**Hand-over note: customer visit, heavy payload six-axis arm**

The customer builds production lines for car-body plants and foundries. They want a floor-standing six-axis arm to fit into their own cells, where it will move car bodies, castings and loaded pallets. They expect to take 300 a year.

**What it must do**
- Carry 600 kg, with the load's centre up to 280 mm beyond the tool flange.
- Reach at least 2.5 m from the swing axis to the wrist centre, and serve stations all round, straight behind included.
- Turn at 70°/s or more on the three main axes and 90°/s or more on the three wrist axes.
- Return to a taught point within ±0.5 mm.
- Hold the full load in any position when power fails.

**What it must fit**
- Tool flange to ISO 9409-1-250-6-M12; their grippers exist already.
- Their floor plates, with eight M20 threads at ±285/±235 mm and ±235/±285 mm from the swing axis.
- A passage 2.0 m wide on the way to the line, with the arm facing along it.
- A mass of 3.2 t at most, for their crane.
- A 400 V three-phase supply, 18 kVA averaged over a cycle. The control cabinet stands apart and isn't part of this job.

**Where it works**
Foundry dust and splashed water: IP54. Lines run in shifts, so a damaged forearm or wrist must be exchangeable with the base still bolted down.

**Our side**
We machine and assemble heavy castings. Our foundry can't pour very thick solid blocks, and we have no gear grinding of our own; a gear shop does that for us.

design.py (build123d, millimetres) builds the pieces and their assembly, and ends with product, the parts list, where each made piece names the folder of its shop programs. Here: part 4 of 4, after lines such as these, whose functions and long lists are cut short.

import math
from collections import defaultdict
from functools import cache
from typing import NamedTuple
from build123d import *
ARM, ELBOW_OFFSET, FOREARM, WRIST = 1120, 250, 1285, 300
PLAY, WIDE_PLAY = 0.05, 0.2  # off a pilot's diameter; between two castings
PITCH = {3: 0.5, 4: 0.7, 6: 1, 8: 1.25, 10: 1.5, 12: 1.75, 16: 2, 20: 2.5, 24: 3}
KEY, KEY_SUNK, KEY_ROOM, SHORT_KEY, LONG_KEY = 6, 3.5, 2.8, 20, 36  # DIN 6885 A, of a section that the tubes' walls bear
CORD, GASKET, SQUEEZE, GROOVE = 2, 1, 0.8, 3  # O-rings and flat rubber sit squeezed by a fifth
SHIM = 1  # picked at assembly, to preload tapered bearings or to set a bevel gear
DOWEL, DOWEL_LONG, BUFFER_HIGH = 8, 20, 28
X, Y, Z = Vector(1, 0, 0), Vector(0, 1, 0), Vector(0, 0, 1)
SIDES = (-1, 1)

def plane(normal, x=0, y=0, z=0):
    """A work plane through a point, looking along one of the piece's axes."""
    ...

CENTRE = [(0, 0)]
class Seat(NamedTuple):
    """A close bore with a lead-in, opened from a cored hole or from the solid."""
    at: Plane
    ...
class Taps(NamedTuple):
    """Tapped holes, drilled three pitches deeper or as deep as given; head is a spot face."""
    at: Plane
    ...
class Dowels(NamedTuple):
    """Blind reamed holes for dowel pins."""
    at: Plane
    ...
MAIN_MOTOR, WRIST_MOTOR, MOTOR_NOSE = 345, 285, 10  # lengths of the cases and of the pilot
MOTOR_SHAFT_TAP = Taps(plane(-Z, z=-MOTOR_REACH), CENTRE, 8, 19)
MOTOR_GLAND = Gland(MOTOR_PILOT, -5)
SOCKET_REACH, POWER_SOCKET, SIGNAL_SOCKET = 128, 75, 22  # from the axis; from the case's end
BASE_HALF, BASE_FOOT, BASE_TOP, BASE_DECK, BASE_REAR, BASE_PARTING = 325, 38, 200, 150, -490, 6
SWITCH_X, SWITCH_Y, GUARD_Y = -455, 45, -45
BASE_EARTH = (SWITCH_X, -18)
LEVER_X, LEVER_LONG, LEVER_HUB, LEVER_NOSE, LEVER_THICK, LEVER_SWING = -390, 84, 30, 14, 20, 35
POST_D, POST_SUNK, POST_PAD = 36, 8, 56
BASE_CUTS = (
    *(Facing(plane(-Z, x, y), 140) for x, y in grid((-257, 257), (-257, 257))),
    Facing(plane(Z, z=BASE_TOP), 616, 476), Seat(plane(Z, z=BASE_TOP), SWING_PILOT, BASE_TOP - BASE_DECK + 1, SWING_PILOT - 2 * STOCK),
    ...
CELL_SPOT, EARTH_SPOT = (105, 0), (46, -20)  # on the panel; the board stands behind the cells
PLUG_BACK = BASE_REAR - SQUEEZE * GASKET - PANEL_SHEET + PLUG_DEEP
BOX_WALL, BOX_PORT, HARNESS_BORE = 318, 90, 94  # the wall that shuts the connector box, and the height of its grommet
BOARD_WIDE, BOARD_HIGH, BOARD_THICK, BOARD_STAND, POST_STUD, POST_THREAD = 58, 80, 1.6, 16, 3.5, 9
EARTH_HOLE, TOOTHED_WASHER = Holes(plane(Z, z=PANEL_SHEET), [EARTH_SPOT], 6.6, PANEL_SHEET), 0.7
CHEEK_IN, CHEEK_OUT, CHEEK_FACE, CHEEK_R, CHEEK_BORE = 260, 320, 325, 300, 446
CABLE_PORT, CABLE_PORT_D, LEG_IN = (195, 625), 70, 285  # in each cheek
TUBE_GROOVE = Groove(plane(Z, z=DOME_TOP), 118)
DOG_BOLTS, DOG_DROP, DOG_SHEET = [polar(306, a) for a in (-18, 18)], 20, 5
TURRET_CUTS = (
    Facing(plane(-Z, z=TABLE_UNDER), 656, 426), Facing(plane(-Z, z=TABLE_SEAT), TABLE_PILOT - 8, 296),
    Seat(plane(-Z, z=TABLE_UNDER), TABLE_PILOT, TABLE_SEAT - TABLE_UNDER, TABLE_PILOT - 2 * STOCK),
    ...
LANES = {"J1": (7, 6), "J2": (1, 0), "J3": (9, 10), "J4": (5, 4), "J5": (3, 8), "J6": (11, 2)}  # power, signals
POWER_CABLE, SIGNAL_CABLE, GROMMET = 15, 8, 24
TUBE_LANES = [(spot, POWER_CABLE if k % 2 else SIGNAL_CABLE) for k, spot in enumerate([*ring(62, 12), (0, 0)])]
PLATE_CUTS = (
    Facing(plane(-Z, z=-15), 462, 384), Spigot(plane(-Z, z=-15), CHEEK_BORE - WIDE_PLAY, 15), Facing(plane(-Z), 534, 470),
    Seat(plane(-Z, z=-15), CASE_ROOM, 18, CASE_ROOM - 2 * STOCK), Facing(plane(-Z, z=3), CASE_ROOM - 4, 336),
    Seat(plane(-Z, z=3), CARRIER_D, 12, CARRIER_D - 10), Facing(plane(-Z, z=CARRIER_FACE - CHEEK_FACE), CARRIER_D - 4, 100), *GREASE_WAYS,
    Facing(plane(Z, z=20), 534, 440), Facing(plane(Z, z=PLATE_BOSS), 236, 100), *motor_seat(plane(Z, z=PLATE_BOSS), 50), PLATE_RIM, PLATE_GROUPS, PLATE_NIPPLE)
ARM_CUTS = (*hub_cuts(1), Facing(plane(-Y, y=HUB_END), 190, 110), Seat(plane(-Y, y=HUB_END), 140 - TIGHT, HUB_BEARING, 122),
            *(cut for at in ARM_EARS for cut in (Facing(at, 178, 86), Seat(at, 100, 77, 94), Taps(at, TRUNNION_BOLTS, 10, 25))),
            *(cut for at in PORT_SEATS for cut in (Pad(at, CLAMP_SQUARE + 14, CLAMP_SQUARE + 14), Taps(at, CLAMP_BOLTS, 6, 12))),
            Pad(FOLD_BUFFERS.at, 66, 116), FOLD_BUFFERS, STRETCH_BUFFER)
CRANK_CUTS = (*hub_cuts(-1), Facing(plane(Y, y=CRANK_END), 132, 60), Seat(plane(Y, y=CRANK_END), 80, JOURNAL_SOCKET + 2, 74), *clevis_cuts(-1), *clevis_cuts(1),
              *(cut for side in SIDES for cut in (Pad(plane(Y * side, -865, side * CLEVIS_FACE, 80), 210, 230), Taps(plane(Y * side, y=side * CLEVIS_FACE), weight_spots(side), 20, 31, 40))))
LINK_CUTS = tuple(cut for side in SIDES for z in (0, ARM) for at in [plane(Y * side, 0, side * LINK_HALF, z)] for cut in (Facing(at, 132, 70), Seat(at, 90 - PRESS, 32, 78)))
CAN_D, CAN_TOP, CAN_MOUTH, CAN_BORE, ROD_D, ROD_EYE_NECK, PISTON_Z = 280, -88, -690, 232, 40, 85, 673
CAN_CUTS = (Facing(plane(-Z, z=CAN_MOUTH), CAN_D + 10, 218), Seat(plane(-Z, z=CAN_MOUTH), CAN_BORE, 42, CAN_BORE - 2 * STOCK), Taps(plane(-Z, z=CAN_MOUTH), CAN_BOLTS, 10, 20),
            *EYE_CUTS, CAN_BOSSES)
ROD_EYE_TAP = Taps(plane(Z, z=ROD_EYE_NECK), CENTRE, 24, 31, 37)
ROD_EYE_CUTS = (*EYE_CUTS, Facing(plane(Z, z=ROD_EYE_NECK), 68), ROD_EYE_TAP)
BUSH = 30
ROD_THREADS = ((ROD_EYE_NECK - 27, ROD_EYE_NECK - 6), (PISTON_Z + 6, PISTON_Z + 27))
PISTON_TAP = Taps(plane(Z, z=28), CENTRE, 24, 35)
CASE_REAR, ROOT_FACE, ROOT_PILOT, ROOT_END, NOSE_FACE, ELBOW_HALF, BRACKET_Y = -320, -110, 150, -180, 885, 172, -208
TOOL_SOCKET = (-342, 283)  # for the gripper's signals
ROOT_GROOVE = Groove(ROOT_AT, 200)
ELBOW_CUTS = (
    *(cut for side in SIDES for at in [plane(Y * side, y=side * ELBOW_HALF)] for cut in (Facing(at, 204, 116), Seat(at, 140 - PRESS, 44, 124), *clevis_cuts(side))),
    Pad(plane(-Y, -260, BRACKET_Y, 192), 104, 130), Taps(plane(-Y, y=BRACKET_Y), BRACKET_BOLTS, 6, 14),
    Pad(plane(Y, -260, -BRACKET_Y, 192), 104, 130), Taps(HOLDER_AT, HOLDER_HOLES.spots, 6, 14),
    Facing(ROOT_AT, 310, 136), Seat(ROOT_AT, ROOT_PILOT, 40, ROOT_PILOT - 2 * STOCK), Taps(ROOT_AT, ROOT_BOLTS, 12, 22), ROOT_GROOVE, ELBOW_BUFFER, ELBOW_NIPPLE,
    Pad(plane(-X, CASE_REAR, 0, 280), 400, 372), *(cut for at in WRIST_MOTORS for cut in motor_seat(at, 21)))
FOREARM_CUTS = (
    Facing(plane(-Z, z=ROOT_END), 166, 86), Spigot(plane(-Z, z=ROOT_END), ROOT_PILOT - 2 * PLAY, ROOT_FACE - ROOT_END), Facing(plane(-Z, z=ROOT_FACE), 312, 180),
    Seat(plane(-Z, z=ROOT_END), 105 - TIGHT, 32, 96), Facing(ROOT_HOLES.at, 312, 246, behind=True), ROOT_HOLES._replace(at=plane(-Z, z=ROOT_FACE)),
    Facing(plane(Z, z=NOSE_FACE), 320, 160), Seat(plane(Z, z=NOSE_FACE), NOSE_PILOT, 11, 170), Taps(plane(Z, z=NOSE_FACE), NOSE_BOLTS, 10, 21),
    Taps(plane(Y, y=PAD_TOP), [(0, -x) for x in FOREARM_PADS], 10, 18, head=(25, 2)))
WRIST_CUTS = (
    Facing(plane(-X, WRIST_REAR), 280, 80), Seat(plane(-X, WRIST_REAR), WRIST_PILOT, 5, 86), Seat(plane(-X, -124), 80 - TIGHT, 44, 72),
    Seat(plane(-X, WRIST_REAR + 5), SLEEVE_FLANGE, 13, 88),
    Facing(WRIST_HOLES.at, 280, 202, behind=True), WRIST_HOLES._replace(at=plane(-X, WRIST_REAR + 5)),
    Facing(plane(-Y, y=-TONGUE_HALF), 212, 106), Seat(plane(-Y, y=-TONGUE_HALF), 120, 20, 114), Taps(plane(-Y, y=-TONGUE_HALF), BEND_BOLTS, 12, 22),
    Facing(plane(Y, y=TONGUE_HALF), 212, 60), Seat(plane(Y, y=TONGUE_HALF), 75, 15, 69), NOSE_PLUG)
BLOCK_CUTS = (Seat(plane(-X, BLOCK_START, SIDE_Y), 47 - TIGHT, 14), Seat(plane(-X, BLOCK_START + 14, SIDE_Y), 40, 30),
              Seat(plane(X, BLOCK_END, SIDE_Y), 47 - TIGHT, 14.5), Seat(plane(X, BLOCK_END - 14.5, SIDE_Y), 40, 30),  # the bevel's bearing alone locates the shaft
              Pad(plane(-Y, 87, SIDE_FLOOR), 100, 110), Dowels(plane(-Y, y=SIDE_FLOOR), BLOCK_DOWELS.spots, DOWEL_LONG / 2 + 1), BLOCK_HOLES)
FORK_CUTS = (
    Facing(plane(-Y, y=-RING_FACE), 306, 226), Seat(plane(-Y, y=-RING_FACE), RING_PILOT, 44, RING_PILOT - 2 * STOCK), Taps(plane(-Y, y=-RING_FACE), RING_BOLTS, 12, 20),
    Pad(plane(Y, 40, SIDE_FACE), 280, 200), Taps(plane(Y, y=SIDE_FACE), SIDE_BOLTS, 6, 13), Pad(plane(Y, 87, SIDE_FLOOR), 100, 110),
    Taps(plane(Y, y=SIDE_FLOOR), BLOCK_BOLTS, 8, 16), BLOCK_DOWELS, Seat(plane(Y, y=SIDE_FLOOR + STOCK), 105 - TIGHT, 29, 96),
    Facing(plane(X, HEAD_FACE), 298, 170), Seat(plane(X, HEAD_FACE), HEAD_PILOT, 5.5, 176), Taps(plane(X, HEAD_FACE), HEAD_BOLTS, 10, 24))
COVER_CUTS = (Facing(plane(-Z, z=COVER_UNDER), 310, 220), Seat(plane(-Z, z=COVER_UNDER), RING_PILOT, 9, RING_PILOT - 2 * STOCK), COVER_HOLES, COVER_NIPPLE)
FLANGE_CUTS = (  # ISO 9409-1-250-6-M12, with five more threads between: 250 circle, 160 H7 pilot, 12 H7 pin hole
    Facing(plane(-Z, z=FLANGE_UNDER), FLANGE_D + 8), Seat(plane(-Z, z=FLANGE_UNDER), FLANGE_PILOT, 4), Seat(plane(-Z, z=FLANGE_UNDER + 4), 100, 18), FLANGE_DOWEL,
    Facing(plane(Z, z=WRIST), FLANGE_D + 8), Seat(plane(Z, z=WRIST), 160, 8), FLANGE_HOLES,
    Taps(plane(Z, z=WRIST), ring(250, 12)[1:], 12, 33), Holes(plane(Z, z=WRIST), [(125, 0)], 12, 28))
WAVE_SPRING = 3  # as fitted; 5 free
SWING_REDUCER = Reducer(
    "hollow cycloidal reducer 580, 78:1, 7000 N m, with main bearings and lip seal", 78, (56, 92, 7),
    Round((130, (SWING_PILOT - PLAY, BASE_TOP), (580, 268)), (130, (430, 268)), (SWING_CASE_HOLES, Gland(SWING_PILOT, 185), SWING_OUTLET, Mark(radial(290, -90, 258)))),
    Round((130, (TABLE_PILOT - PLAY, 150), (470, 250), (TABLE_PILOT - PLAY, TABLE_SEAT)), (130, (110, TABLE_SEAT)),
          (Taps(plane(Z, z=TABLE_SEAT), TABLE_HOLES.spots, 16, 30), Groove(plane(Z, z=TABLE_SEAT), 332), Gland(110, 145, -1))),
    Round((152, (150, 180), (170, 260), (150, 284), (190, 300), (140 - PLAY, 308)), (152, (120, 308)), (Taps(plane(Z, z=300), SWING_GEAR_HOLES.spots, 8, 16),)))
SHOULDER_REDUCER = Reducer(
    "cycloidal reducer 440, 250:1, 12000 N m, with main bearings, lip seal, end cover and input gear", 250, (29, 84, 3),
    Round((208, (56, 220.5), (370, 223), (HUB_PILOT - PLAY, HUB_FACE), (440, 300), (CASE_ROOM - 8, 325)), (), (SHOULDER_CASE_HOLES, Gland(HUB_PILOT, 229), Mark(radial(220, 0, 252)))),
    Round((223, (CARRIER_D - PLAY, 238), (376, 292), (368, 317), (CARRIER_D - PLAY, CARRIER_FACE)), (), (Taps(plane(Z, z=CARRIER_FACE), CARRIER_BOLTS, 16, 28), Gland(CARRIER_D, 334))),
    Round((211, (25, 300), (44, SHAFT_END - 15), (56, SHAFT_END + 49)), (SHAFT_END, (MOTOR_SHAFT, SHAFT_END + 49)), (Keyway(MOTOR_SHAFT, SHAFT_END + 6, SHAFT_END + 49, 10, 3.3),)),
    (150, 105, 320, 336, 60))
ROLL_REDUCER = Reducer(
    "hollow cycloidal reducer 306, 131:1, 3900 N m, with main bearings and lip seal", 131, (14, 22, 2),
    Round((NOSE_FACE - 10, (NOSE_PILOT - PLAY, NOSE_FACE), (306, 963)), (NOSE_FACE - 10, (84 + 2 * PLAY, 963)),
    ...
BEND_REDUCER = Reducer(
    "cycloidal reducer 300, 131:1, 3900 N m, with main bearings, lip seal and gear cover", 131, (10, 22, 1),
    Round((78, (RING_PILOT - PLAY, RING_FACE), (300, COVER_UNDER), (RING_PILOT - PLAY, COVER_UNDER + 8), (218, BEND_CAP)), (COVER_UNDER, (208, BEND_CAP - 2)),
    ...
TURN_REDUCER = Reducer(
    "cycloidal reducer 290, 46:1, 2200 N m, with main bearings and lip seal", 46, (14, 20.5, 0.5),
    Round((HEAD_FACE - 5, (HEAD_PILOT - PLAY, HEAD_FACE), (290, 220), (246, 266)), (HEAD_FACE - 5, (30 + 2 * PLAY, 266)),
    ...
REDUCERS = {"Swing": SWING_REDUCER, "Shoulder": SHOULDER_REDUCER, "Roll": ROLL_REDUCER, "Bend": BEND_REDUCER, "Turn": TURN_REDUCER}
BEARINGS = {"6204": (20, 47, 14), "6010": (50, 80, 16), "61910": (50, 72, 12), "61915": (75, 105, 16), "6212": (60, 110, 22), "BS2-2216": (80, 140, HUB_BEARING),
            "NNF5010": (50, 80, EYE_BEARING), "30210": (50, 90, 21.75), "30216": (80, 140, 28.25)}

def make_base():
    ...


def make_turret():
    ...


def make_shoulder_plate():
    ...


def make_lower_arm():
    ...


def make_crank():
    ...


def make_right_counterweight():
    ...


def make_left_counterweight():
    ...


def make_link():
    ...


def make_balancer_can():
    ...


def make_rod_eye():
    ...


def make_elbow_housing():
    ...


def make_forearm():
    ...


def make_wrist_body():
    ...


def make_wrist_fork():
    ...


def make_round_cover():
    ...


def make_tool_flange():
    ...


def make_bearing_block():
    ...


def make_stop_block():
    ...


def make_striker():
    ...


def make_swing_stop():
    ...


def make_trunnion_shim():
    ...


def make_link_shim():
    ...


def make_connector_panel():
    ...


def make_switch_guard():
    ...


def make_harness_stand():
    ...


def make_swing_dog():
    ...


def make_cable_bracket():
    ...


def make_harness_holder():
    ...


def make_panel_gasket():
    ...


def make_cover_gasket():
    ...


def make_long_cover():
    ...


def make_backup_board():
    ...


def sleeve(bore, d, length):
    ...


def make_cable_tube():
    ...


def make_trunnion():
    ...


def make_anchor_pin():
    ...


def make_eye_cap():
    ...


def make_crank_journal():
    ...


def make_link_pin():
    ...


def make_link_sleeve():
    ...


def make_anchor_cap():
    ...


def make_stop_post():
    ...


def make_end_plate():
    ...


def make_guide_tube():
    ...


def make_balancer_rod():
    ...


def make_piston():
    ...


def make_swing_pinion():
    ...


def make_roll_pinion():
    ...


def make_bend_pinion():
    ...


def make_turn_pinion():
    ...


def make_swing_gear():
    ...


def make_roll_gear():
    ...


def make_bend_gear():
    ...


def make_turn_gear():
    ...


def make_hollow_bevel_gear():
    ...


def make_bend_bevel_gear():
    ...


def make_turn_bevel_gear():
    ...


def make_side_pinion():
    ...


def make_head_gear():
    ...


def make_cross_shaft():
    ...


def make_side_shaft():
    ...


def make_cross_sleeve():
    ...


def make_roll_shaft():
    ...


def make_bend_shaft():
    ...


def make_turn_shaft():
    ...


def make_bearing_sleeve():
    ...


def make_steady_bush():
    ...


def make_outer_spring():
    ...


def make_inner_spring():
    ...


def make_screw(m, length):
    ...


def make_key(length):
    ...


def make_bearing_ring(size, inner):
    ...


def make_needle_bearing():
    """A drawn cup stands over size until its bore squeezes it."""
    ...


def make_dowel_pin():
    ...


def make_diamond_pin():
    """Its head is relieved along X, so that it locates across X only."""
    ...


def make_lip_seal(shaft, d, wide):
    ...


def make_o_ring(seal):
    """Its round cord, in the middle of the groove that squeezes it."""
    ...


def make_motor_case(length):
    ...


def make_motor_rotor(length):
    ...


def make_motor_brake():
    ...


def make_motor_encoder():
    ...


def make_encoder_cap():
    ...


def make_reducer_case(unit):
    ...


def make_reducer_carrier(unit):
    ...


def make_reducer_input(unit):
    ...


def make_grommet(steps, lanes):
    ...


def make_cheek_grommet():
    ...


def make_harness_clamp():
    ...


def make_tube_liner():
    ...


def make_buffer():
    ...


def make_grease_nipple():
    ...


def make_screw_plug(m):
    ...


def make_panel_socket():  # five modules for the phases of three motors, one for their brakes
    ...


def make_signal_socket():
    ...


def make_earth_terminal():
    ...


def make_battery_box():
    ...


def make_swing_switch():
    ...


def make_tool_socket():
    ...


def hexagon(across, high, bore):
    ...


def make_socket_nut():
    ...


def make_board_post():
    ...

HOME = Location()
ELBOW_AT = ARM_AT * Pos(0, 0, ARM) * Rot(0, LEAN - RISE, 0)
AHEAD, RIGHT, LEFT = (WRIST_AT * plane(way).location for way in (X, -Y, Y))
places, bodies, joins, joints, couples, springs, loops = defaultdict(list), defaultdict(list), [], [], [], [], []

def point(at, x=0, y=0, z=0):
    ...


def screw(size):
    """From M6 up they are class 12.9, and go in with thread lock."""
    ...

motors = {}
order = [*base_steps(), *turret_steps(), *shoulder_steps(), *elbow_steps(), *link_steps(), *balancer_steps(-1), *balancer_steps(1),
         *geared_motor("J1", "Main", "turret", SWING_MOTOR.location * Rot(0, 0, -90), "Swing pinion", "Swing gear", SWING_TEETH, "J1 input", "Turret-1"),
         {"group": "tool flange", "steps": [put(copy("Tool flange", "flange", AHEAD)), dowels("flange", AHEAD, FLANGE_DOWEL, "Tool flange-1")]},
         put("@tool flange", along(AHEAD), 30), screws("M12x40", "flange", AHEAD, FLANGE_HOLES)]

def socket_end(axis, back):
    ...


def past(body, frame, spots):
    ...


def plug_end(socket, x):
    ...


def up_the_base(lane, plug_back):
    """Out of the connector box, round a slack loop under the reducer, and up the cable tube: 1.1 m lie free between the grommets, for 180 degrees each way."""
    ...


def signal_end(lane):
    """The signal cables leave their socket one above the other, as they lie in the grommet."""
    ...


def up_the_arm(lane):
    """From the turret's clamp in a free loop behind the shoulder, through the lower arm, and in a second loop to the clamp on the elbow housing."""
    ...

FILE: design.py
def motor_cable(axis, power):
    k = 1 if power else -1
    lane, (socket, place) = LANES[axis][not power], divmod(list(LANES).index(axis), 3)
    a, way = 10 * k, up_the_base(lane, plug_end(socket, 30 * (place - 1)) if power else signal_end(lane))
    if axis == "J1":
        way += past("turret", HOME, [(-75, -45 - 8 * k, 436), (-140 + 8 * k, -140, 485), (-212 + 14 * k, -205, 610), (-222 + 18 * k, -197, 735 - 30 * k)])  # inside the counterweight's sweep
    elif axis in ("J2", "J3"):
        side, (x, z) = 1 if axis == "J2" else -1, CABLE_PORT
        way += [*past("turret", HOME, [(70 + a, side * 45, 480), (170 + a, side * 130, 580)]), *(["turret", [x + a, side * y, z], [0, side, 0]] for y in (LEG_IN - 5, CHEEK_OUT + 5)),
                *past("turret", HOME, [(x + 35 + a, side * 405, z + 50), (320 + a, side * 500, 770), (400, side * (730 - 25 * k), 760 + 8 * k)])]
    else:
        way += up_the_arm(2 * ("J6", "J4", "J5").index(axis) + (not power))
        way += past("forearm", ELBOW_AT, {"J4": [(-320, 205 + a, 410 + a), (-425 + a, 65, 520), (-520 + 25 * k, 0, 545 - 8 * k)],
                                          "J5": [(-300, 195 + a, 400 + a), (-400 + a, 0, 485), (-465 + a, -150, 420), (-540 + 25 * k, -268, 270)],
                                          "J6": [(-345, 285 + a, 345), (-460 + a, 305, 310 + a), (-545 + 25 * k, 300, 215)]}[axis])
    return {"d": POWER_CABLE if power else SIGNAL_CABLE, "finish": "black rubber", "through": [*way, socket_end(axis, POWER_SOCKET if power else SIGNAL_SOCKET)]}


def tool_cable():
    x, z = TOOL_SOCKET
    way = [*up_the_base(-1, signal_end(-1)), *up_the_arm(-1), *past("forearm", ELBOW_AT, [(-325, 150, 425), (-352, 0, 476), (-352, -112, 430), (x - 12, -125, z + 8)])]
    return {"d": SIGNAL_CABLE, "finish": "black rubber", "through": [*way, ["forearm", point(ELBOW_AT, x, BRACKET_Y + 18, z), [0, -1, 0]]]}


def panel_lead(d, *spots, finish="black rubber"):
    """A lead in the connector box; x runs from the backs of the sockets."""
    return {"d": d, "finish": finish, "through": past("base", Pos(PLUG_BACK, 0, 0), spots)}


# ================================================================ pieces
YELLOW, GREY, BLACK, STEEL, EARTH = "#f5cd0a paint", "#4b4e50 paint", "blackened steel", "ground steel", "#7fae1b plastic"
IRON, GEAR_STEEL, PIN_STEEL = "ductile iron", "case-hardening steel 16MnCr5", "alloy steel 42CrMo4"  # the iron is EN-GJS-500-7


def made(material, finish, *names, **more):
    return {name: {"folder": name.lower().replace(" ", "_"), "material": material, "finish": finish, **more} for name in names}


def bought(name, finish, grams, material="steel", taps=(), **more):
    threads = [thread for tap in taps if isinstance(tap, Taps) for thread in tap.threads()]
    return {"bought": name, "finish": finish, "grams": grams, "material": material, **({"threads": threads} if threads else {}), **more}


def stud(d, pitch, start, end):
    return {"male": True, "d": d, "pitch": pitch, "from": [0, 0, start], "to": [0, 0, end]}


pieces = {
    **made(IRON, GREY, "Base"),
    **made(IRON, YELLOW, "Turret", "Shoulder plate", "Lower arm", "Crank", "Link", "Balancer can", "Elbow housing", "Forearm", "Wrist body", "Wrist fork", "Round cover"),
    **made(IRON, YELLOW, "Rod eye", threads=ROD_EYE_TAP.threads()),
    **made("cast iron", YELLOW, "Right counterweight", "Left counterweight"),
    **made("aluminium 5052-H32", YELLOW, "Long cover"),
    **made("aluminium 6061-T6", "aluminium", "Cable tube", "Bearing block"),
    **made("mild steel S235", YELLOW, "Swing dog", "Cable bracket", "Harness holder", "Harness stand"),
    **made("structural steel S355", BLACK, "Swing stop"),
    **made("stainless steel 304", "steel", "Trunnion shim", "Link shim"),
    **made("mild steel S235", GREY, "Connector panel", "Switch guard"),
    **made("steel C45", YELLOW, "End plate", "Stop block"),
    **made(IRON, BLACK, "Tool flange"),
    **made("steel C45", BLACK, "Eye cap", "Anchor cap"),
    **made("steel C45", "steel", "Guide tube", "Bearing sleeve", "Cross sleeve", "Steady bush"),
    **made("steel C45", "steel", "Piston", threads=PISTON_TAP._replace(depth=28).threads()),
    **made(PIN_STEEL, "chrome", "Balancer rod", threads=[stud(24, PITCH[24], *ends) for ends in ROD_THREADS]),
    **made(PIN_STEEL, BLACK, "Trunnion", "Anchor pin", "Link sleeve", "Striker", "Stop post"),
    **made(PIN_STEEL, "zinc steel", "Link pin"),
    **made(PIN_STEEL, "steel", "Crank journal", "Roll shaft", "Bend shaft", "Cross shaft", "Side shaft"),
    **made(GEAR_STEEL, STEEL, "Swing pinion", "Swing gear", "Roll pinion", "Bend pinion", "Turn pinion", "Roll gear", "Bend gear", "Turn gear",
           "Hollow bevel gear", "Bend bevel gear", "Turn bevel gear", "Side pinion", "Head gear"),
    **made("hardened shaft steel", STEEL, "Turn shaft"),
    **made("rubber", "black rubber", "Cover gasket", "Panel gasket"),  # NBR sheet
    **made("spring steel", BLACK, "Outer spring", "Inner spring"),
    **made("FR4", "green plastic", "Backup board"),
    **{name: {"bought": "ISO4762 " + name[6:].split(",")[0], "finish": BLACK} for name in places if name.startswith("Screw M")},
    **{f"Key 6x{n}": bought(f"parallel key DIN6885 A 6 x 6 x {n}, 42CrMo4 hardened and tempered", "steel", n / 4) for n in (SHORT_KEY, LONG_KEY)},
    "Shaft washer": bought("large washer ISO 7093 M8, 8.4 x 24 x 2", "zinc steel", 6),
    "Dog spacer": bought("spacer sleeve 9 x 18 x 20", BLACK, 30),
    "Guide bush": bought("sintered bronze bush 40 x 46 x 30", "bronze", 85, "sintered bronze"),
    "Shim ring 63": bought("shim ring DIN 988 63 x 80 x 1", "steel", 15),
    "Shim ring 20": bought("shim ring DIN 988 20 x 28 x 1", "steel", 2),
    "Needle bearing": bought("drawn cup needle bearing HK2016, 20 x 26 x 16, sealed and greased", STEEL, 16),
    "Wave spring": bought("wave spring washer for bearing 6204, 46.5 x 40, 5 free, 130 N at 3", "steel", 4, "spring steel"),
    "Dowel pin": bought("hardened dowel pin 8 m6 x 20, steel, ISO 8734", STEEL, 8),
    "Diamond pin": bought("hardened diamond locating pin, head 8 f7 x 10, shank 8 m6 x 10, steel", STEEL, 6),
    **{f"O ring {g.d}": bought(f"O-ring {g.d - CORD} x {CORD}, NBR 70", "black rubber", g.d / 80, "rubber NBR") for g in (TUBE_GROOVE, ROOT_GROOVE)},
    "Elbow seal": bought("rotary shaft seal 100 x 140 x 12, type A, nbr", "black rubber", 110, "rubber NBR"),
    "Link seal": bought("rotary shaft seal 60 x 90 x 8, type A, nbr", "black rubber", 40, "rubber NBR"),
    "Fork seal": bought("rotary shaft seal 85 x 105 x 6, type A, nbr", "black rubber", 30, "rubber NBR"),
    "Tube grommet": bought("split multi-hole cable grommet 94 x 24, for 13 cables", "black rubber", 160, "rubber NBR"),
    "Cheek grommet": bought("split cable grommet 70 x 35, with two lips, for 2 cables", "black rubber", 180, "rubber NBR"),
    "Harness clamp": bought("split flanged cable clamp 100 x 100, with a rubber insert for 7 cables and steel bushes for its screws", "black plastic", 190, "PA6-GF30"),
    "Tube liner": bought("bell-mouth cable bush 94 x 86", "black plastic", 60, "PA6"),
    "Post buffer": bought("urethane buffer sleeve 36 x 56 x 20, 90 Shore A", "black rubber", 35, "TPU"),
    "Stop buffer": bought("stop buffer 46 x 28, urethane on a steel plate, stud M10", "black rubber", 110, threads=[stud(10, PITCH[10], 0, -20)]),
    "Grease nipple": bought("straight cone-head lubricating nipple, M6, 9 across flats", BLACK, 3, threads=[stud(6, PITCH[6], 0, -5.5)]),
    "Screw plug": bought("socket screw plug M16 x 16, coated with sealing thread lock", BLACK, 20, threads=[stud(16, PITCH[16], 0, -16)]),
    "Outlet plug": bought("socket screw plug M6 x 6, coated with sealing thread lock", BLACK, 1, threads=[stud(6, PITCH[6], 0, -6)]),
    "Earth terminal": bought("crimp ring terminal DIN 46234 6-6", "zinc steel", 3, "copper"),
    "Toothed washer": bought("toothed lock washer DIN 6797 A 6.4", "zinc steel", 0.3, "spring steel"),
    "Earth nut": {"bought": "ISO4032 M6", "finish": "zinc steel"},
    "Panel socket": bought("heavy-duty connector, bulkhead housing 24 B with seal and coding pins, 1000 V, 70 A, 10 power contacts, 6 brake contacts and earth", "grey paint", 420, "aluminium"),
    "Signal socket": bought("heavy-duty connector, bulkhead housing 16 B with seal, 72 signal contacts, 250 V, 10 A", "grey paint", 280, "aluminium"),
    "Battery box": bought("battery box with four D cells for the encoders, 6 V", "black plastic", 700, "ABS"),
    "Swing switch": bought("inductive reference switch 24 V, two channels, 20 mm range", "black plastic", 220, "PBT-GF30"),
    "Tool socket": bought("circular panel connector M20, 24 pins, 30 V, 2 A", "zinc steel", 45, threads=[stud(20, 1.5, 0, -22)]),
    "Socket nut": bought("panel nut M20 x 1.5", "zinc steel", 10, threads=[{**stud(20, 1.5, 0, 5), "male": False}]),
    "Board post": bought("hexagon standoff M3 x 16, male and female", "brass", 3, "brass",
                         threads=[stud(3, PITCH[3], 0, -POST_STUD), *Taps(plane(Z, z=BOARD_STAND), CENTRE, 3, POST_THREAD).threads()]),
}
for kind, name, kilos, cap in (("Main", "AC servo motor 10.4 kW, 66 N m, 160 N m peak, 3500 rpm, 400 V, with 80 N m brake, absolute encoder and thermal protector", (31, 16), "#c8161d plastic"),
                               ("Wrist", "AC servo motor 4.5 kW, 30 N m, 80 N m peak, 3000 rpm, 400 V, with 35 N m brake, absolute encoder and thermal protector", (18, 9), "black plastic")):
    pieces |= {f"{kind} motor stator": bought(name, "#141414 paint", 1000 * kilos[0]), f"{kind} motor rotor": bought(name, STEEL, 1000 * kilos[1], taps=[MOTOR_SHAFT_TAP]),
               f"{kind} motor brake": bought(name, "steel", 3800), f"{kind} motor encoder": bought(name, "aluminium", 300, "aluminium"),
               f"{kind} motor cap": bought(name, cap, 250, "PBT-GF30"), f"{kind} motor O ring": bought(name, "black rubber", 2, "rubber NBR")}
for kind, unit in REDUCERS.items():
    for seal in unit.seals("case") + unit.seals("carrier"):
        pieces[f"{kind} reducer O ring {seal.d}"] = bought(unit.name, "black rubber", seal.d / 80, "rubber NBR")
    for part, shape, kilos, finish in zip(("case", "carrier", "input"), (unit.case, unit.carrier, unit.drive), unit.kilos, ("#141414 paint", BLACK, STEEL)):
        pieces[f"{kind} reducer {part}"] = bought(unit.name, finish, 1000 * kilos, taps=shape.cuts)
for size, (bore, d, wide) in BEARINGS.items():
    kind = {"3": "single-row tapered roller bearing", "N": "sealed double-row cylindrical roller bearing", "B": "sealed spherical roller bearing",
            "6": "open ball bearing" if size == "6212" else "sealed ball bearing"}[size[0]]
    clearance = " C3" * (size[0] == "6")
    for part in ("inner", "outer"):
        pieces[f"Bearing {size} {part}"] = bought(f"{kind} {size}{clearance}, {bore} x {d} x {wide}", STEEL, round((d * d - bore * bore) * wide * 0.0021), "bearing steel 100Cr6")


def bore_fits(cuts):
    """Pilots are H8, and the bores of pins and sleeves H7. A bearing's seat is drawn with its interference, and held to JS6 about that, or JS7 over 100."""
    size = lambda d: (("H7", "H8") if d == round(d, 1) else ("JS6", "JS7"))[d > 100]
    seats = [{"at": point(seat.at.location, z=-seat.depth / 2), "d": seat.d, "size": size(seat.d)} for seat in cuts if isinstance(seat, Seat)]
    pins = [{"at": point(holes.at.location, *spot, -holes.depth / 2), "d": DOWEL, "size": "H7", "position": 0.03} for holes in cuts if isinstance(holes, Dowels) for spot in holes.spots]
    return {"features": seats + pins}


def copies(name, shape):
    return [at * shape for at in places[name]]


if __name__ == "__main__":
    assembly = Compound(children=[
        *copies("Base", make_base()),  # Base
        *copies("Connector panel", make_connector_panel()),  # Connector panel
        *copies("Backup board", make_backup_board()),  # Backup board
        *copies("Switch guard", make_switch_guard()),  # Switch guard
        *copies("Turret", make_turret()),  # Turret
        *copies("Swing dog", make_swing_dog()),  # Swing dog
        *copies("Striker", make_striker()),  # Striker
        *copies("Swing stop", make_swing_stop()),  # Swing stop
        *copies("Stop post", make_stop_post()),  # Stop post
        *copies("Stop block", make_stop_block()),  # Stop block
        *copies("Harness stand", make_harness_stand()),  # Harness stand
        *copies("Cable tube", make_cable_tube()),  # Cable tube
        *copies("Swing gear", make_swing_gear()),  # Swing gear
        *copies("Swing pinion", make_swing_pinion()),  # Swing pinion
        *copies("Shoulder plate", make_shoulder_plate()),  # Shoulder plate
        *copies("Lower arm", make_lower_arm()),  # Lower arm
        *copies("Crank", make_crank()),  # Crank
        *copies("Crank journal", make_crank_journal()),  # Crank journal
        *copies("Right counterweight", make_right_counterweight()),  # Right counterweight
        *copies("Left counterweight", make_left_counterweight()),  # Left counterweight
        *copies("Link", make_link()),  # Link
        *copies("Link pin", make_link_pin()),  # Link pin
        *copies("Link sleeve", make_link_sleeve()),  # Link sleeve
        *copies("Link shim", make_link_shim()),  # Link shim
        *copies("Trunnion", make_trunnion()),  # Trunnion

        *copies("Trunnion shim", make_trunnion_shim()),  # Trunnion shim
        *copies("Anchor pin", make_anchor_pin()),  # Anchor pin
        *copies("Anchor cap", make_anchor_cap()),  # Anchor cap
        *copies("Eye cap", make_eye_cap()),  # Eye cap
        *copies("Balancer can", make_balancer_can()),  # Balancer can
        *copies("End plate", make_end_plate()),  # End plate
        *copies("Guide tube", make_guide_tube()),  # Guide tube
        *copies("Balancer rod", make_balancer_rod()),  # Balancer rod
        *copies("Piston", make_piston()),  # Piston
        *copies("Rod eye", make_rod_eye()),  # Rod eye
        *copies("Outer spring", make_outer_spring()),  # Outer spring
        *copies("Inner spring", make_inner_spring()),  # Inner spring
        *copies("Elbow housing", make_elbow_housing()),  # Elbow housing
        *copies("Cable bracket", make_cable_bracket()),  # Cable bracket
        *copies("Forearm", make_forearm()),  # Forearm
        *copies("Roll pinion", make_roll_pinion()),  # Roll pinion
        *copies("Bend pinion", make_bend_pinion()),  # Bend pinion
        *copies("Turn pinion", make_turn_pinion()),  # Turn pinion
        *copies("Roll gear", make_roll_gear()),  # Roll gear
        *copies("Bend gear", make_bend_gear()),  # Bend gear
        *copies("Turn gear", make_turn_gear()),  # Turn gear
        *copies("Roll shaft", make_roll_shaft()),  # Roll shaft
        *copies("Bend shaft", make_bend_shaft()),  # Bend shaft
        *copies("Turn shaft", make_turn_shaft()),  # Turn shaft
        *copies("Wrist body", make_wrist_body()),  # Wrist body
        *copies("Bearing sleeve", make_bearing_sleeve()),  # Bearing sleeve
        *copies("Hollow bevel gear", make_hollow_bevel_gear()),  # Hollow bevel gear
        *copies("Bend bevel gear", make_bend_bevel_gear()),  # Bend bevel gear
        *copies("Turn bevel gear", make_turn_bevel_gear()),  # Turn bevel gear
        *copies("Cross sleeve", make_cross_sleeve()),  # Cross sleeve
        *copies("Cross shaft", make_cross_shaft()),  # Cross shaft
        *copies("Wrist fork", make_wrist_fork()),  # Wrist fork
        *copies("Bearing block", make_bearing_block()),  # Bearing block
        *copies("Side shaft", make_side_shaft()),  # Side shaft
        *copies("Side pinion", make_side_pinion()),  # Side pinion
        *copies("Head gear", make_head_gear()),  # Head gear
        *copies("Round cover", make_round_cover()),  # Round cover
        *copies("Long cover", make_long_cover()),  # Long cover
        *copies("Cover gasket", make_cover_gasket()),  # Cover gasket
        *copies("Panel gasket", make_panel_gasket()),  # Panel gasket
        *copies("Harness holder", make_harness_holder()),  # Harness holder
        *copies("Steady bush", make_steady_bush()),  # Steady bush
        *copies("Tool flange", make_tool_flange()),  # Tool flange
        *copies("Main motor stator", make_motor_case(MAIN_MOTOR)),  # Main motor stator
        *copies("Main motor rotor", make_motor_rotor(MAIN_MOTOR)),  # Main motor rotor
        *copies("Main motor brake", make_motor_brake()),  # Main motor brake
        *copies("Main motor encoder", make_motor_encoder()),  # Main motor encoder
        *copies("Main motor cap", make_encoder_cap()),  # Main motor cap
        *copies("Main motor O ring", make_o_ring(MOTOR_GLAND)),  # Main motor O ring
        *copies("Wrist motor stator", make_motor_case(WRIST_MOTOR)),  # Wrist motor stator
        *copies("Wrist motor rotor", make_motor_rotor(WRIST_MOTOR)),  # Wrist motor rotor
        *copies("Wrist motor brake", make_motor_brake()),  # Wrist motor brake
        *copies("Wrist motor encoder", make_motor_encoder()),  # Wrist motor encoder
        *copies("Wrist motor cap", make_encoder_cap()),  # Wrist motor cap
        *copies("Wrist motor O ring", make_o_ring(MOTOR_GLAND)),  # Wrist motor O ring
        *copies("Swing reducer case", make_reducer_case(SWING_REDUCER)),  # Swing reducer case
        *copies("Swing reducer carrier", make_reducer_carrier(SWING_REDUCER)),  # Swing reducer carrier
        *copies("Swing reducer input", make_reducer_input(SWING_REDUCER)),  # Swing reducer input
        *copies("Swing reducer O ring 490", make_o_ring(SWING_REDUCER.seals("case")[0])),  # Swing reducer O ring 490
        *copies("Swing reducer O ring 332", make_o_ring(SWING_REDUCER.seals("carrier")[0])),  # Swing reducer O ring 332
        *copies("Swing reducer O ring 110", make_o_ring(SWING_REDUCER.seals("carrier")[1])),  # Swing reducer O ring 110
        *copies("Shoulder reducer case", make_reducer_case(SHOULDER_REDUCER)),  # Shoulder reducer case
        *copies("Shoulder reducer carrier", make_reducer_carrier(SHOULDER_REDUCER)),  # Shoulder reducer carrier
        *copies("Shoulder reducer input", make_reducer_input(SHOULDER_REDUCER)),  # Shoulder reducer input
        *copies("Shoulder reducer O ring 380", make_o_ring(SHOULDER_REDUCER.seals("case")[0])),  # Shoulder reducer O ring 380
        *copies("Shoulder reducer O ring 350", make_o_ring(SHOULDER_REDUCER.seals("carrier")[0])),  # Shoulder reducer O ring 350
        *copies("Roll reducer case", make_reducer_case(ROLL_REDUCER)),  # Roll reducer case
        *copies("Roll reducer carrier", make_reducer_carrier(ROLL_REDUCER)),  # Roll reducer carrier
        *copies("Roll reducer input", make_reducer_input(ROLL_REDUCER)),  # Roll reducer input
        *copies("Roll reducer O ring 200", make_o_ring(ROLL_REDUCER.seals("case")[0])),  # Roll reducer O ring 200
        *copies("Roll reducer O ring 120", make_o_ring(ROLL_REDUCER.seals("carrier")[0])),  # Roll reducer O ring 120
        *copies("Bend reducer case", make_reducer_case(BEND_REDUCER)),  # Bend reducer case
        *copies("Bend reducer carrier", make_reducer_carrier(BEND_REDUCER)),  # Bend reducer carrier
        *copies("Bend reducer input", make_reducer_input(BEND_REDUCER)),  # Bend reducer input
        *copies("Bend reducer O ring 240", make_o_ring(BEND_REDUCER.seals("case")[0])),  # Bend reducer O ring 240
        *copies("Bend reducer O ring 140", make_o_ring(BEND_REDUCER.seals("carrier")[0])),  # Bend reducer O ring 140
        *copies("Turn reducer case", make_reducer_case(TURN_REDUCER)),  # Turn reducer case
        *copies("Turn reducer carrier", make_reducer_carrier(TURN_REDUCER)),  # Turn reducer carrier
        *copies("Turn reducer input", make_reducer_input(TURN_REDUCER)),  # Turn reducer input
        *copies("Turn reducer O ring 230", make_o_ring(TURN_REDUCER.seals("case")[0])),  # Turn reducer O ring 230
        *copies("Bearing 6204 inner", make_bearing_ring("6204", inner=True)),  # Bearing 6204 inner
        *copies("Bearing 6204 outer", make_bearing_ring("6204", inner=False)),  # Bearing 6204 outer
        *copies("Bearing 6010 inner", make_bearing_ring("6010", inner=True)),  # Bearing 6010 inner
        *copies("Bearing 6010 outer", make_bearing_ring("6010", inner=False)),  # Bearing 6010 outer
        *copies("Bearing 61915 inner", make_bearing_ring("61915", inner=True)),  # Bearing 61915 inner
        *copies("Bearing 61915 outer", make_bearing_ring("61915", inner=False)),  # Bearing 61915 outer
        *copies("Bearing 61910 inner", make_bearing_ring("61910", inner=True)),  # Bearing 61910 inner
        *copies("Bearing 61910 outer", make_bearing_ring("61910", inner=False)),  # Bearing 61910 outer
        *copies("Bearing 6212 inner", make_bearing_ring("6212", inner=True)),  # Bearing 6212 inner
        *copies("Bearing 6212 outer", make_bearing_ring("6212", inner=False)),  # Bearing 6212 outer
        *copies("Bearing BS2-2216 inner", make_bearing_ring("BS2-2216", inner=True)),  # Bearing BS2-2216 inner
        *copies("Bearing BS2-2216 outer", make_bearing_ring("BS2-2216", inner=False)),  # Bearing BS2-2216 outer
        *copies("Bearing NNF5010 inner", make_bearing_ring("NNF5010", inner=True)),  # Bearing NNF5010 inner
        *copies("Bearing NNF5010 outer", make_bearing_ring("NNF5010", inner=False)),  # Bearing NNF5010 outer
        *copies("Bearing 30210 inner", make_bearing_ring("30210", inner=True)),  # Bearing 30210 inner
        *copies("Bearing 30210 outer", make_bearing_ring("30210", inner=False)),  # Bearing 30210 outer
        *copies("Bearing 30216 inner", make_bearing_ring("30216", inner=True)),  # Bearing 30216 inner
        *copies("Bearing 30216 outer", make_bearing_ring("30216", inner=False)),  # Bearing 30216 outer
        *copies("Elbow seal", make_lip_seal(100, 140, 12)),  # Elbow seal
        *copies("Link seal", make_lip_seal(60, 90, 8)),  # Link seal
        *copies("Fork seal", make_lip_seal(85, 105, 6)),  # Fork seal
        *copies("Needle bearing", make_needle_bearing()),  # Needle bearing
        *copies("Wave spring", sleeve(40, 46.5, WAVE_SPRING)),  # Wave spring
        *copies("Dowel pin", make_dowel_pin()),  # Dowel pin
        *copies("Diamond pin", make_diamond_pin()),  # Diamond pin
        *copies("Guide bush", sleeve(ROD_D + PLAY, 46, BUSH)),  # Guide bush
        *copies("Shim ring 63", sleeve(63.2, 79.8, SHIM)),  # Shim ring 63
        *copies("Shim ring 20", sleeve(20.2, 28, SHIM)),  # Shim ring 20
        *copies("O ring 118", make_o_ring(TUBE_GROOVE)),  # O ring 118
        *copies("O ring 200", make_o_ring(ROOT_GROOVE)),  # O ring 200
        *copies("Key 6x20", make_key(SHORT_KEY)),  # Key 6x20
        *copies("Key 6x36", make_key(LONG_KEY)),  # Key 6x36
        *copies("Shaft washer", sleeve(8.4, 24, 2)),  # Shaft washer
        *copies("Dog spacer", sleeve(9, 18, DOG_DROP)),  # Dog spacer
        *copies("Tube grommet", make_grommet((0, (HARNESS_BORE, GROMMET)), TUBE_LANES)),  # Tube grommet
        *copies("Cheek grommet", make_cheek_grommet()),  # Cheek grommet
        *copies("Harness clamp", make_harness_clamp()),  # Harness clamp
        *copies("Tube liner", make_tube_liner()),  # Tube liner
        *copies("Post buffer", sleeve(POST_D - PLAY, POST_PAD, LEVER_THICK)),  # Post buffer
        *copies("Stop buffer", make_buffer()),  # Stop buffer
        *copies("Grease nipple", make_grease_nipple()),  # Grease nipple
        *copies("Screw plug", make_screw_plug(16)),  # Screw plug
        *copies("Outlet plug", make_screw_plug(6)),  # Outlet plug
        *copies("Earth terminal", make_earth_terminal()),  # Earth terminal
        *copies("Toothed washer", sleeve(6.4, 11, TOOTHED_WASHER)),  # Toothed washer
        *copies("Earth nut", hexagon(10, 5.2, 6)),  # Earth nut
        *copies("Panel socket", make_panel_socket()),  # Panel socket
        *copies("Signal socket", make_signal_socket()),  # Signal socket
        *copies("Battery box", make_battery_box()),  # Battery box
        *copies("Swing switch", make_swing_switch()),  # Swing switch
        *copies("Tool socket", make_tool_socket()),  # Tool socket
        *copies("Socket nut", make_socket_nut()),  # Socket nut
        *copies("Board post", make_board_post()),  # Board post
        *copies("Screw M3x8", make_screw(3, 8)),  # Screw M3x8
        *copies("Screw M4x8", make_screw(4, 8)),  # Screw M4x8
        *copies(screw("M6x16"), make_screw(6, 16)),  # Screw M6x16, thread lock
        *copies(screw("M8x20"), make_screw(8, 20)),  # Screw M8x20, thread lock
        *copies(screw("M8x35"), make_screw(8, 35)),  # Screw M8x35, thread lock
        *copies(screw("M10x30"), make_screw(10, 30)),  # Screw M10x30, thread lock
        *copies(screw("M10x50"), make_screw(10, 50)),  # Screw M10x50, thread lock
        *copies(screw("M12x40"), make_screw(12, 40)),  # Screw M12x40, thread lock
        *copies(screw("M12x70"), make_screw(12, 70)),  # Screw M12x70, thread lock
        *copies(screw("M12x90"), make_screw(12, 90)),  # Screw M12x90, thread lock
        *copies(screw("M16x50"), make_screw(16, 50)),  # Screw M16x50, thread lock
        *copies(screw("M16x60"), make_screw(16, 60)),  # Screw M16x60, thread lock
        *copies(screw("M20x240"), make_screw(20, 240)),  # Screw M20x240, thread lock
    ])

    product = {
        "name": "Six-axis heavy-payload industrial robot arm, 600 kg",
        "yearly": 300,
        "pieces": pieces,
        "bodies": bodies,
        "joins": joins,
        "joints": joints,
        "loops": loops,
        "couples": couples,
        "springs": springs,
        "followers": [{"joint": "swing stop", "between": ["Swing stop-1", "Striker-1"], "pushed": True}],
        "stops": [{"joint": "swing stop", "at": side * LEVER_SWING, "between": ["Swing stop-1", f"Post buffer-{k}"]} for k, side in enumerate(SIDES, 1)],
        # Rated and peak torque are the motor's at its stage's current, times the ratio, times 0.75, and no more than the reducer bears.
        # With 600 kg, weight asks up to 16.9 kN m of J2, 7.3 after the balancers. J3 takes the forearm's moment through the link:
        # 10.2 kN m with the load at the flange, 11.7 with it 280 beyond. Their brakes hold 20 kN m.
        # A motor's kilowatts are its lasting power, at 1,500 rpm; no move keeps J2 or J3 at top speed for more than 2 s, which lies in its short-time field.
        # The J6 motor turns with J4 as well as with J5
        "drives": [{"joint": axis, "by": motors[axis]["by"], "rated": rated, "peak": peak, "speed": speed, "brake": True, **more} for axis, rated, peak, speed, more in (
            ("J1", 7000, 17500, 80, {}), ("J2", 12000, 23500, 80, {}), ("J3", 12000, 23500, 80, {}),
            ("J4", 3900, 9700, 100, {}), ("J5", 3900, 9700, 100, {"with": "J4"}), ("J6", 2200, 5500, 160, {"with": "J5"}))],
        "tools": [{"on": "Tool flange-1", "at": point(AHEAD, z=WRIST), "payload_kg": 600}],  # the load's centre may stand up to 280 beyond the flange
        # Rails, all from the cabinet but the last, through the three sockets of the connector panel:
        #   400 V three-phase from six servo stages: J1 to J3 37 A each (70 A peak), J4 to J6 17 A each (45 A peak), with earth; 15 mm cables.
        #     The motors give 1.8 N m an ampere and 365 V at 3,350 rpm. Each three have a power socket of 70 A a contact, with a coding of its own.
        #   90 V brake release from the cabinet's brake outputs, 0.5 A a brake; two cores in each motor's 15 mm cable.
        #   5 V and serial data for the six encoders, 0.3 A each; signal socket, 8 mm cables.
        #   24 V, 2 A for the tool socket and the swing switch, by which the safety board checks J1's encoder; signal socket.
        #   6 V, under 2 mA, from the battery box through the backup board's fuse and diode to the encoders' cores in the signal socket.
        # The signal socket's 72 contacts: encoders 24, their backup 8, thermal protectors 12, tool 24, swing switch 4; the screens end on its housing.
        # Breakers and fuses of the other rails are in the cabinet. Each motor has an earth core; a strap bonds the base casting to the panel's stud.
        # The stop buttons are on the cabinet and the pendant: they open the drives' contactors and the brake outputs.
        "cables": [*(motor_cable(axis, power) for axis in LANES for power in (True, False)), tool_cable(),
                   panel_lead(4, (-14, CELL_SPOT[0], 100), (-9, 124, 100), (-4, 144, 102), (16, 146, 108), (18, 127, 113), (1, 121, 115)),  # cells to board
                   panel_lead(5, (1, 89, 100), (24, 78, 92), (34, 50, 76), (22, 28, 66), (0, 22, 64)),  # board to signal socket
                   panel_lead(6, *((SWITCH_X - PLUG_BACK, SWITCH_Y, z) for z in (BASE_TOP, 168)), (30, 36, 146), (18, 24, 137), (0, 22, 136)),  # swing switch
                   panel_lead(5, (-15, EARTH_SPOT[0], 104), (-4, EARTH_SPOT[0], 66), (30, 40, 46), (46, 5, 44), (30, -32, 62), (0, -38, 70), finish=EARTH),  # socket to earth stud
                   panel_lead(5, (-26, EARTH_SPOT[0], 136), (-36, 38, 165), (-46, 10, 192), (-26, BASE_EARTH[1] + 2, 204), (2, BASE_EARTH[1], 204), finish=EARTH)],  # stud to base casting
        "order": order,  # the harness is laid through the split grommets afterwards, and the gears are greased
        "tolerances": {name: bore_fits(cuts) for name, cuts in (
            ("Base", BASE_CUTS), ("Turret", TURRET_CUTS), ("Shoulder plate", PLATE_CUTS), ("Lower arm", ARM_CUTS), ("Crank", CRANK_CUTS), ("Link", LINK_CUTS),
            ("Balancer can", CAN_CUTS), ("Rod eye", ROD_EYE_CUTS), ("Elbow housing", ELBOW_CUTS), ("Forearm", FOREARM_CUTS), ("Wrist body", WRIST_CUTS),
            ("Wrist fork", FORK_CUTS), ("Bearing block", (*BLOCK_CUTS[:4:2], *BLOCK_CUTS[4:])), ("Round cover", COVER_CUTS), ("Tool flange", FLANGE_CUTS[1:4:2]))},
        "show": [{"move": {"J1": -50, "J2": 50, "J3": -45, "J5": -62}, "seconds": 1.5},
                 {"move": {"J2": 15, "J3": -10, "J5": -90, "J6": 120}, "seconds": 1},
                 {"move": {"J1": 45, "J4": 90, "J5": 45, "J6": -90}, "seconds": 1.6},
                 {"move": {"J2": 45, "J3": -35, "J4": 0, "J5": -72}, "seconds": 1.4},
                 {"move": {"J1": 0, "J2": 0, "J3": 0, "J5": 0, "J6": 0}, "seconds": 1.2}],
        "stands": False,
        "mounted": ["Base-1"],
        "spec": {"grams": 2800000, "volts": 400, "watts": 18000, "ip": 54},
    }
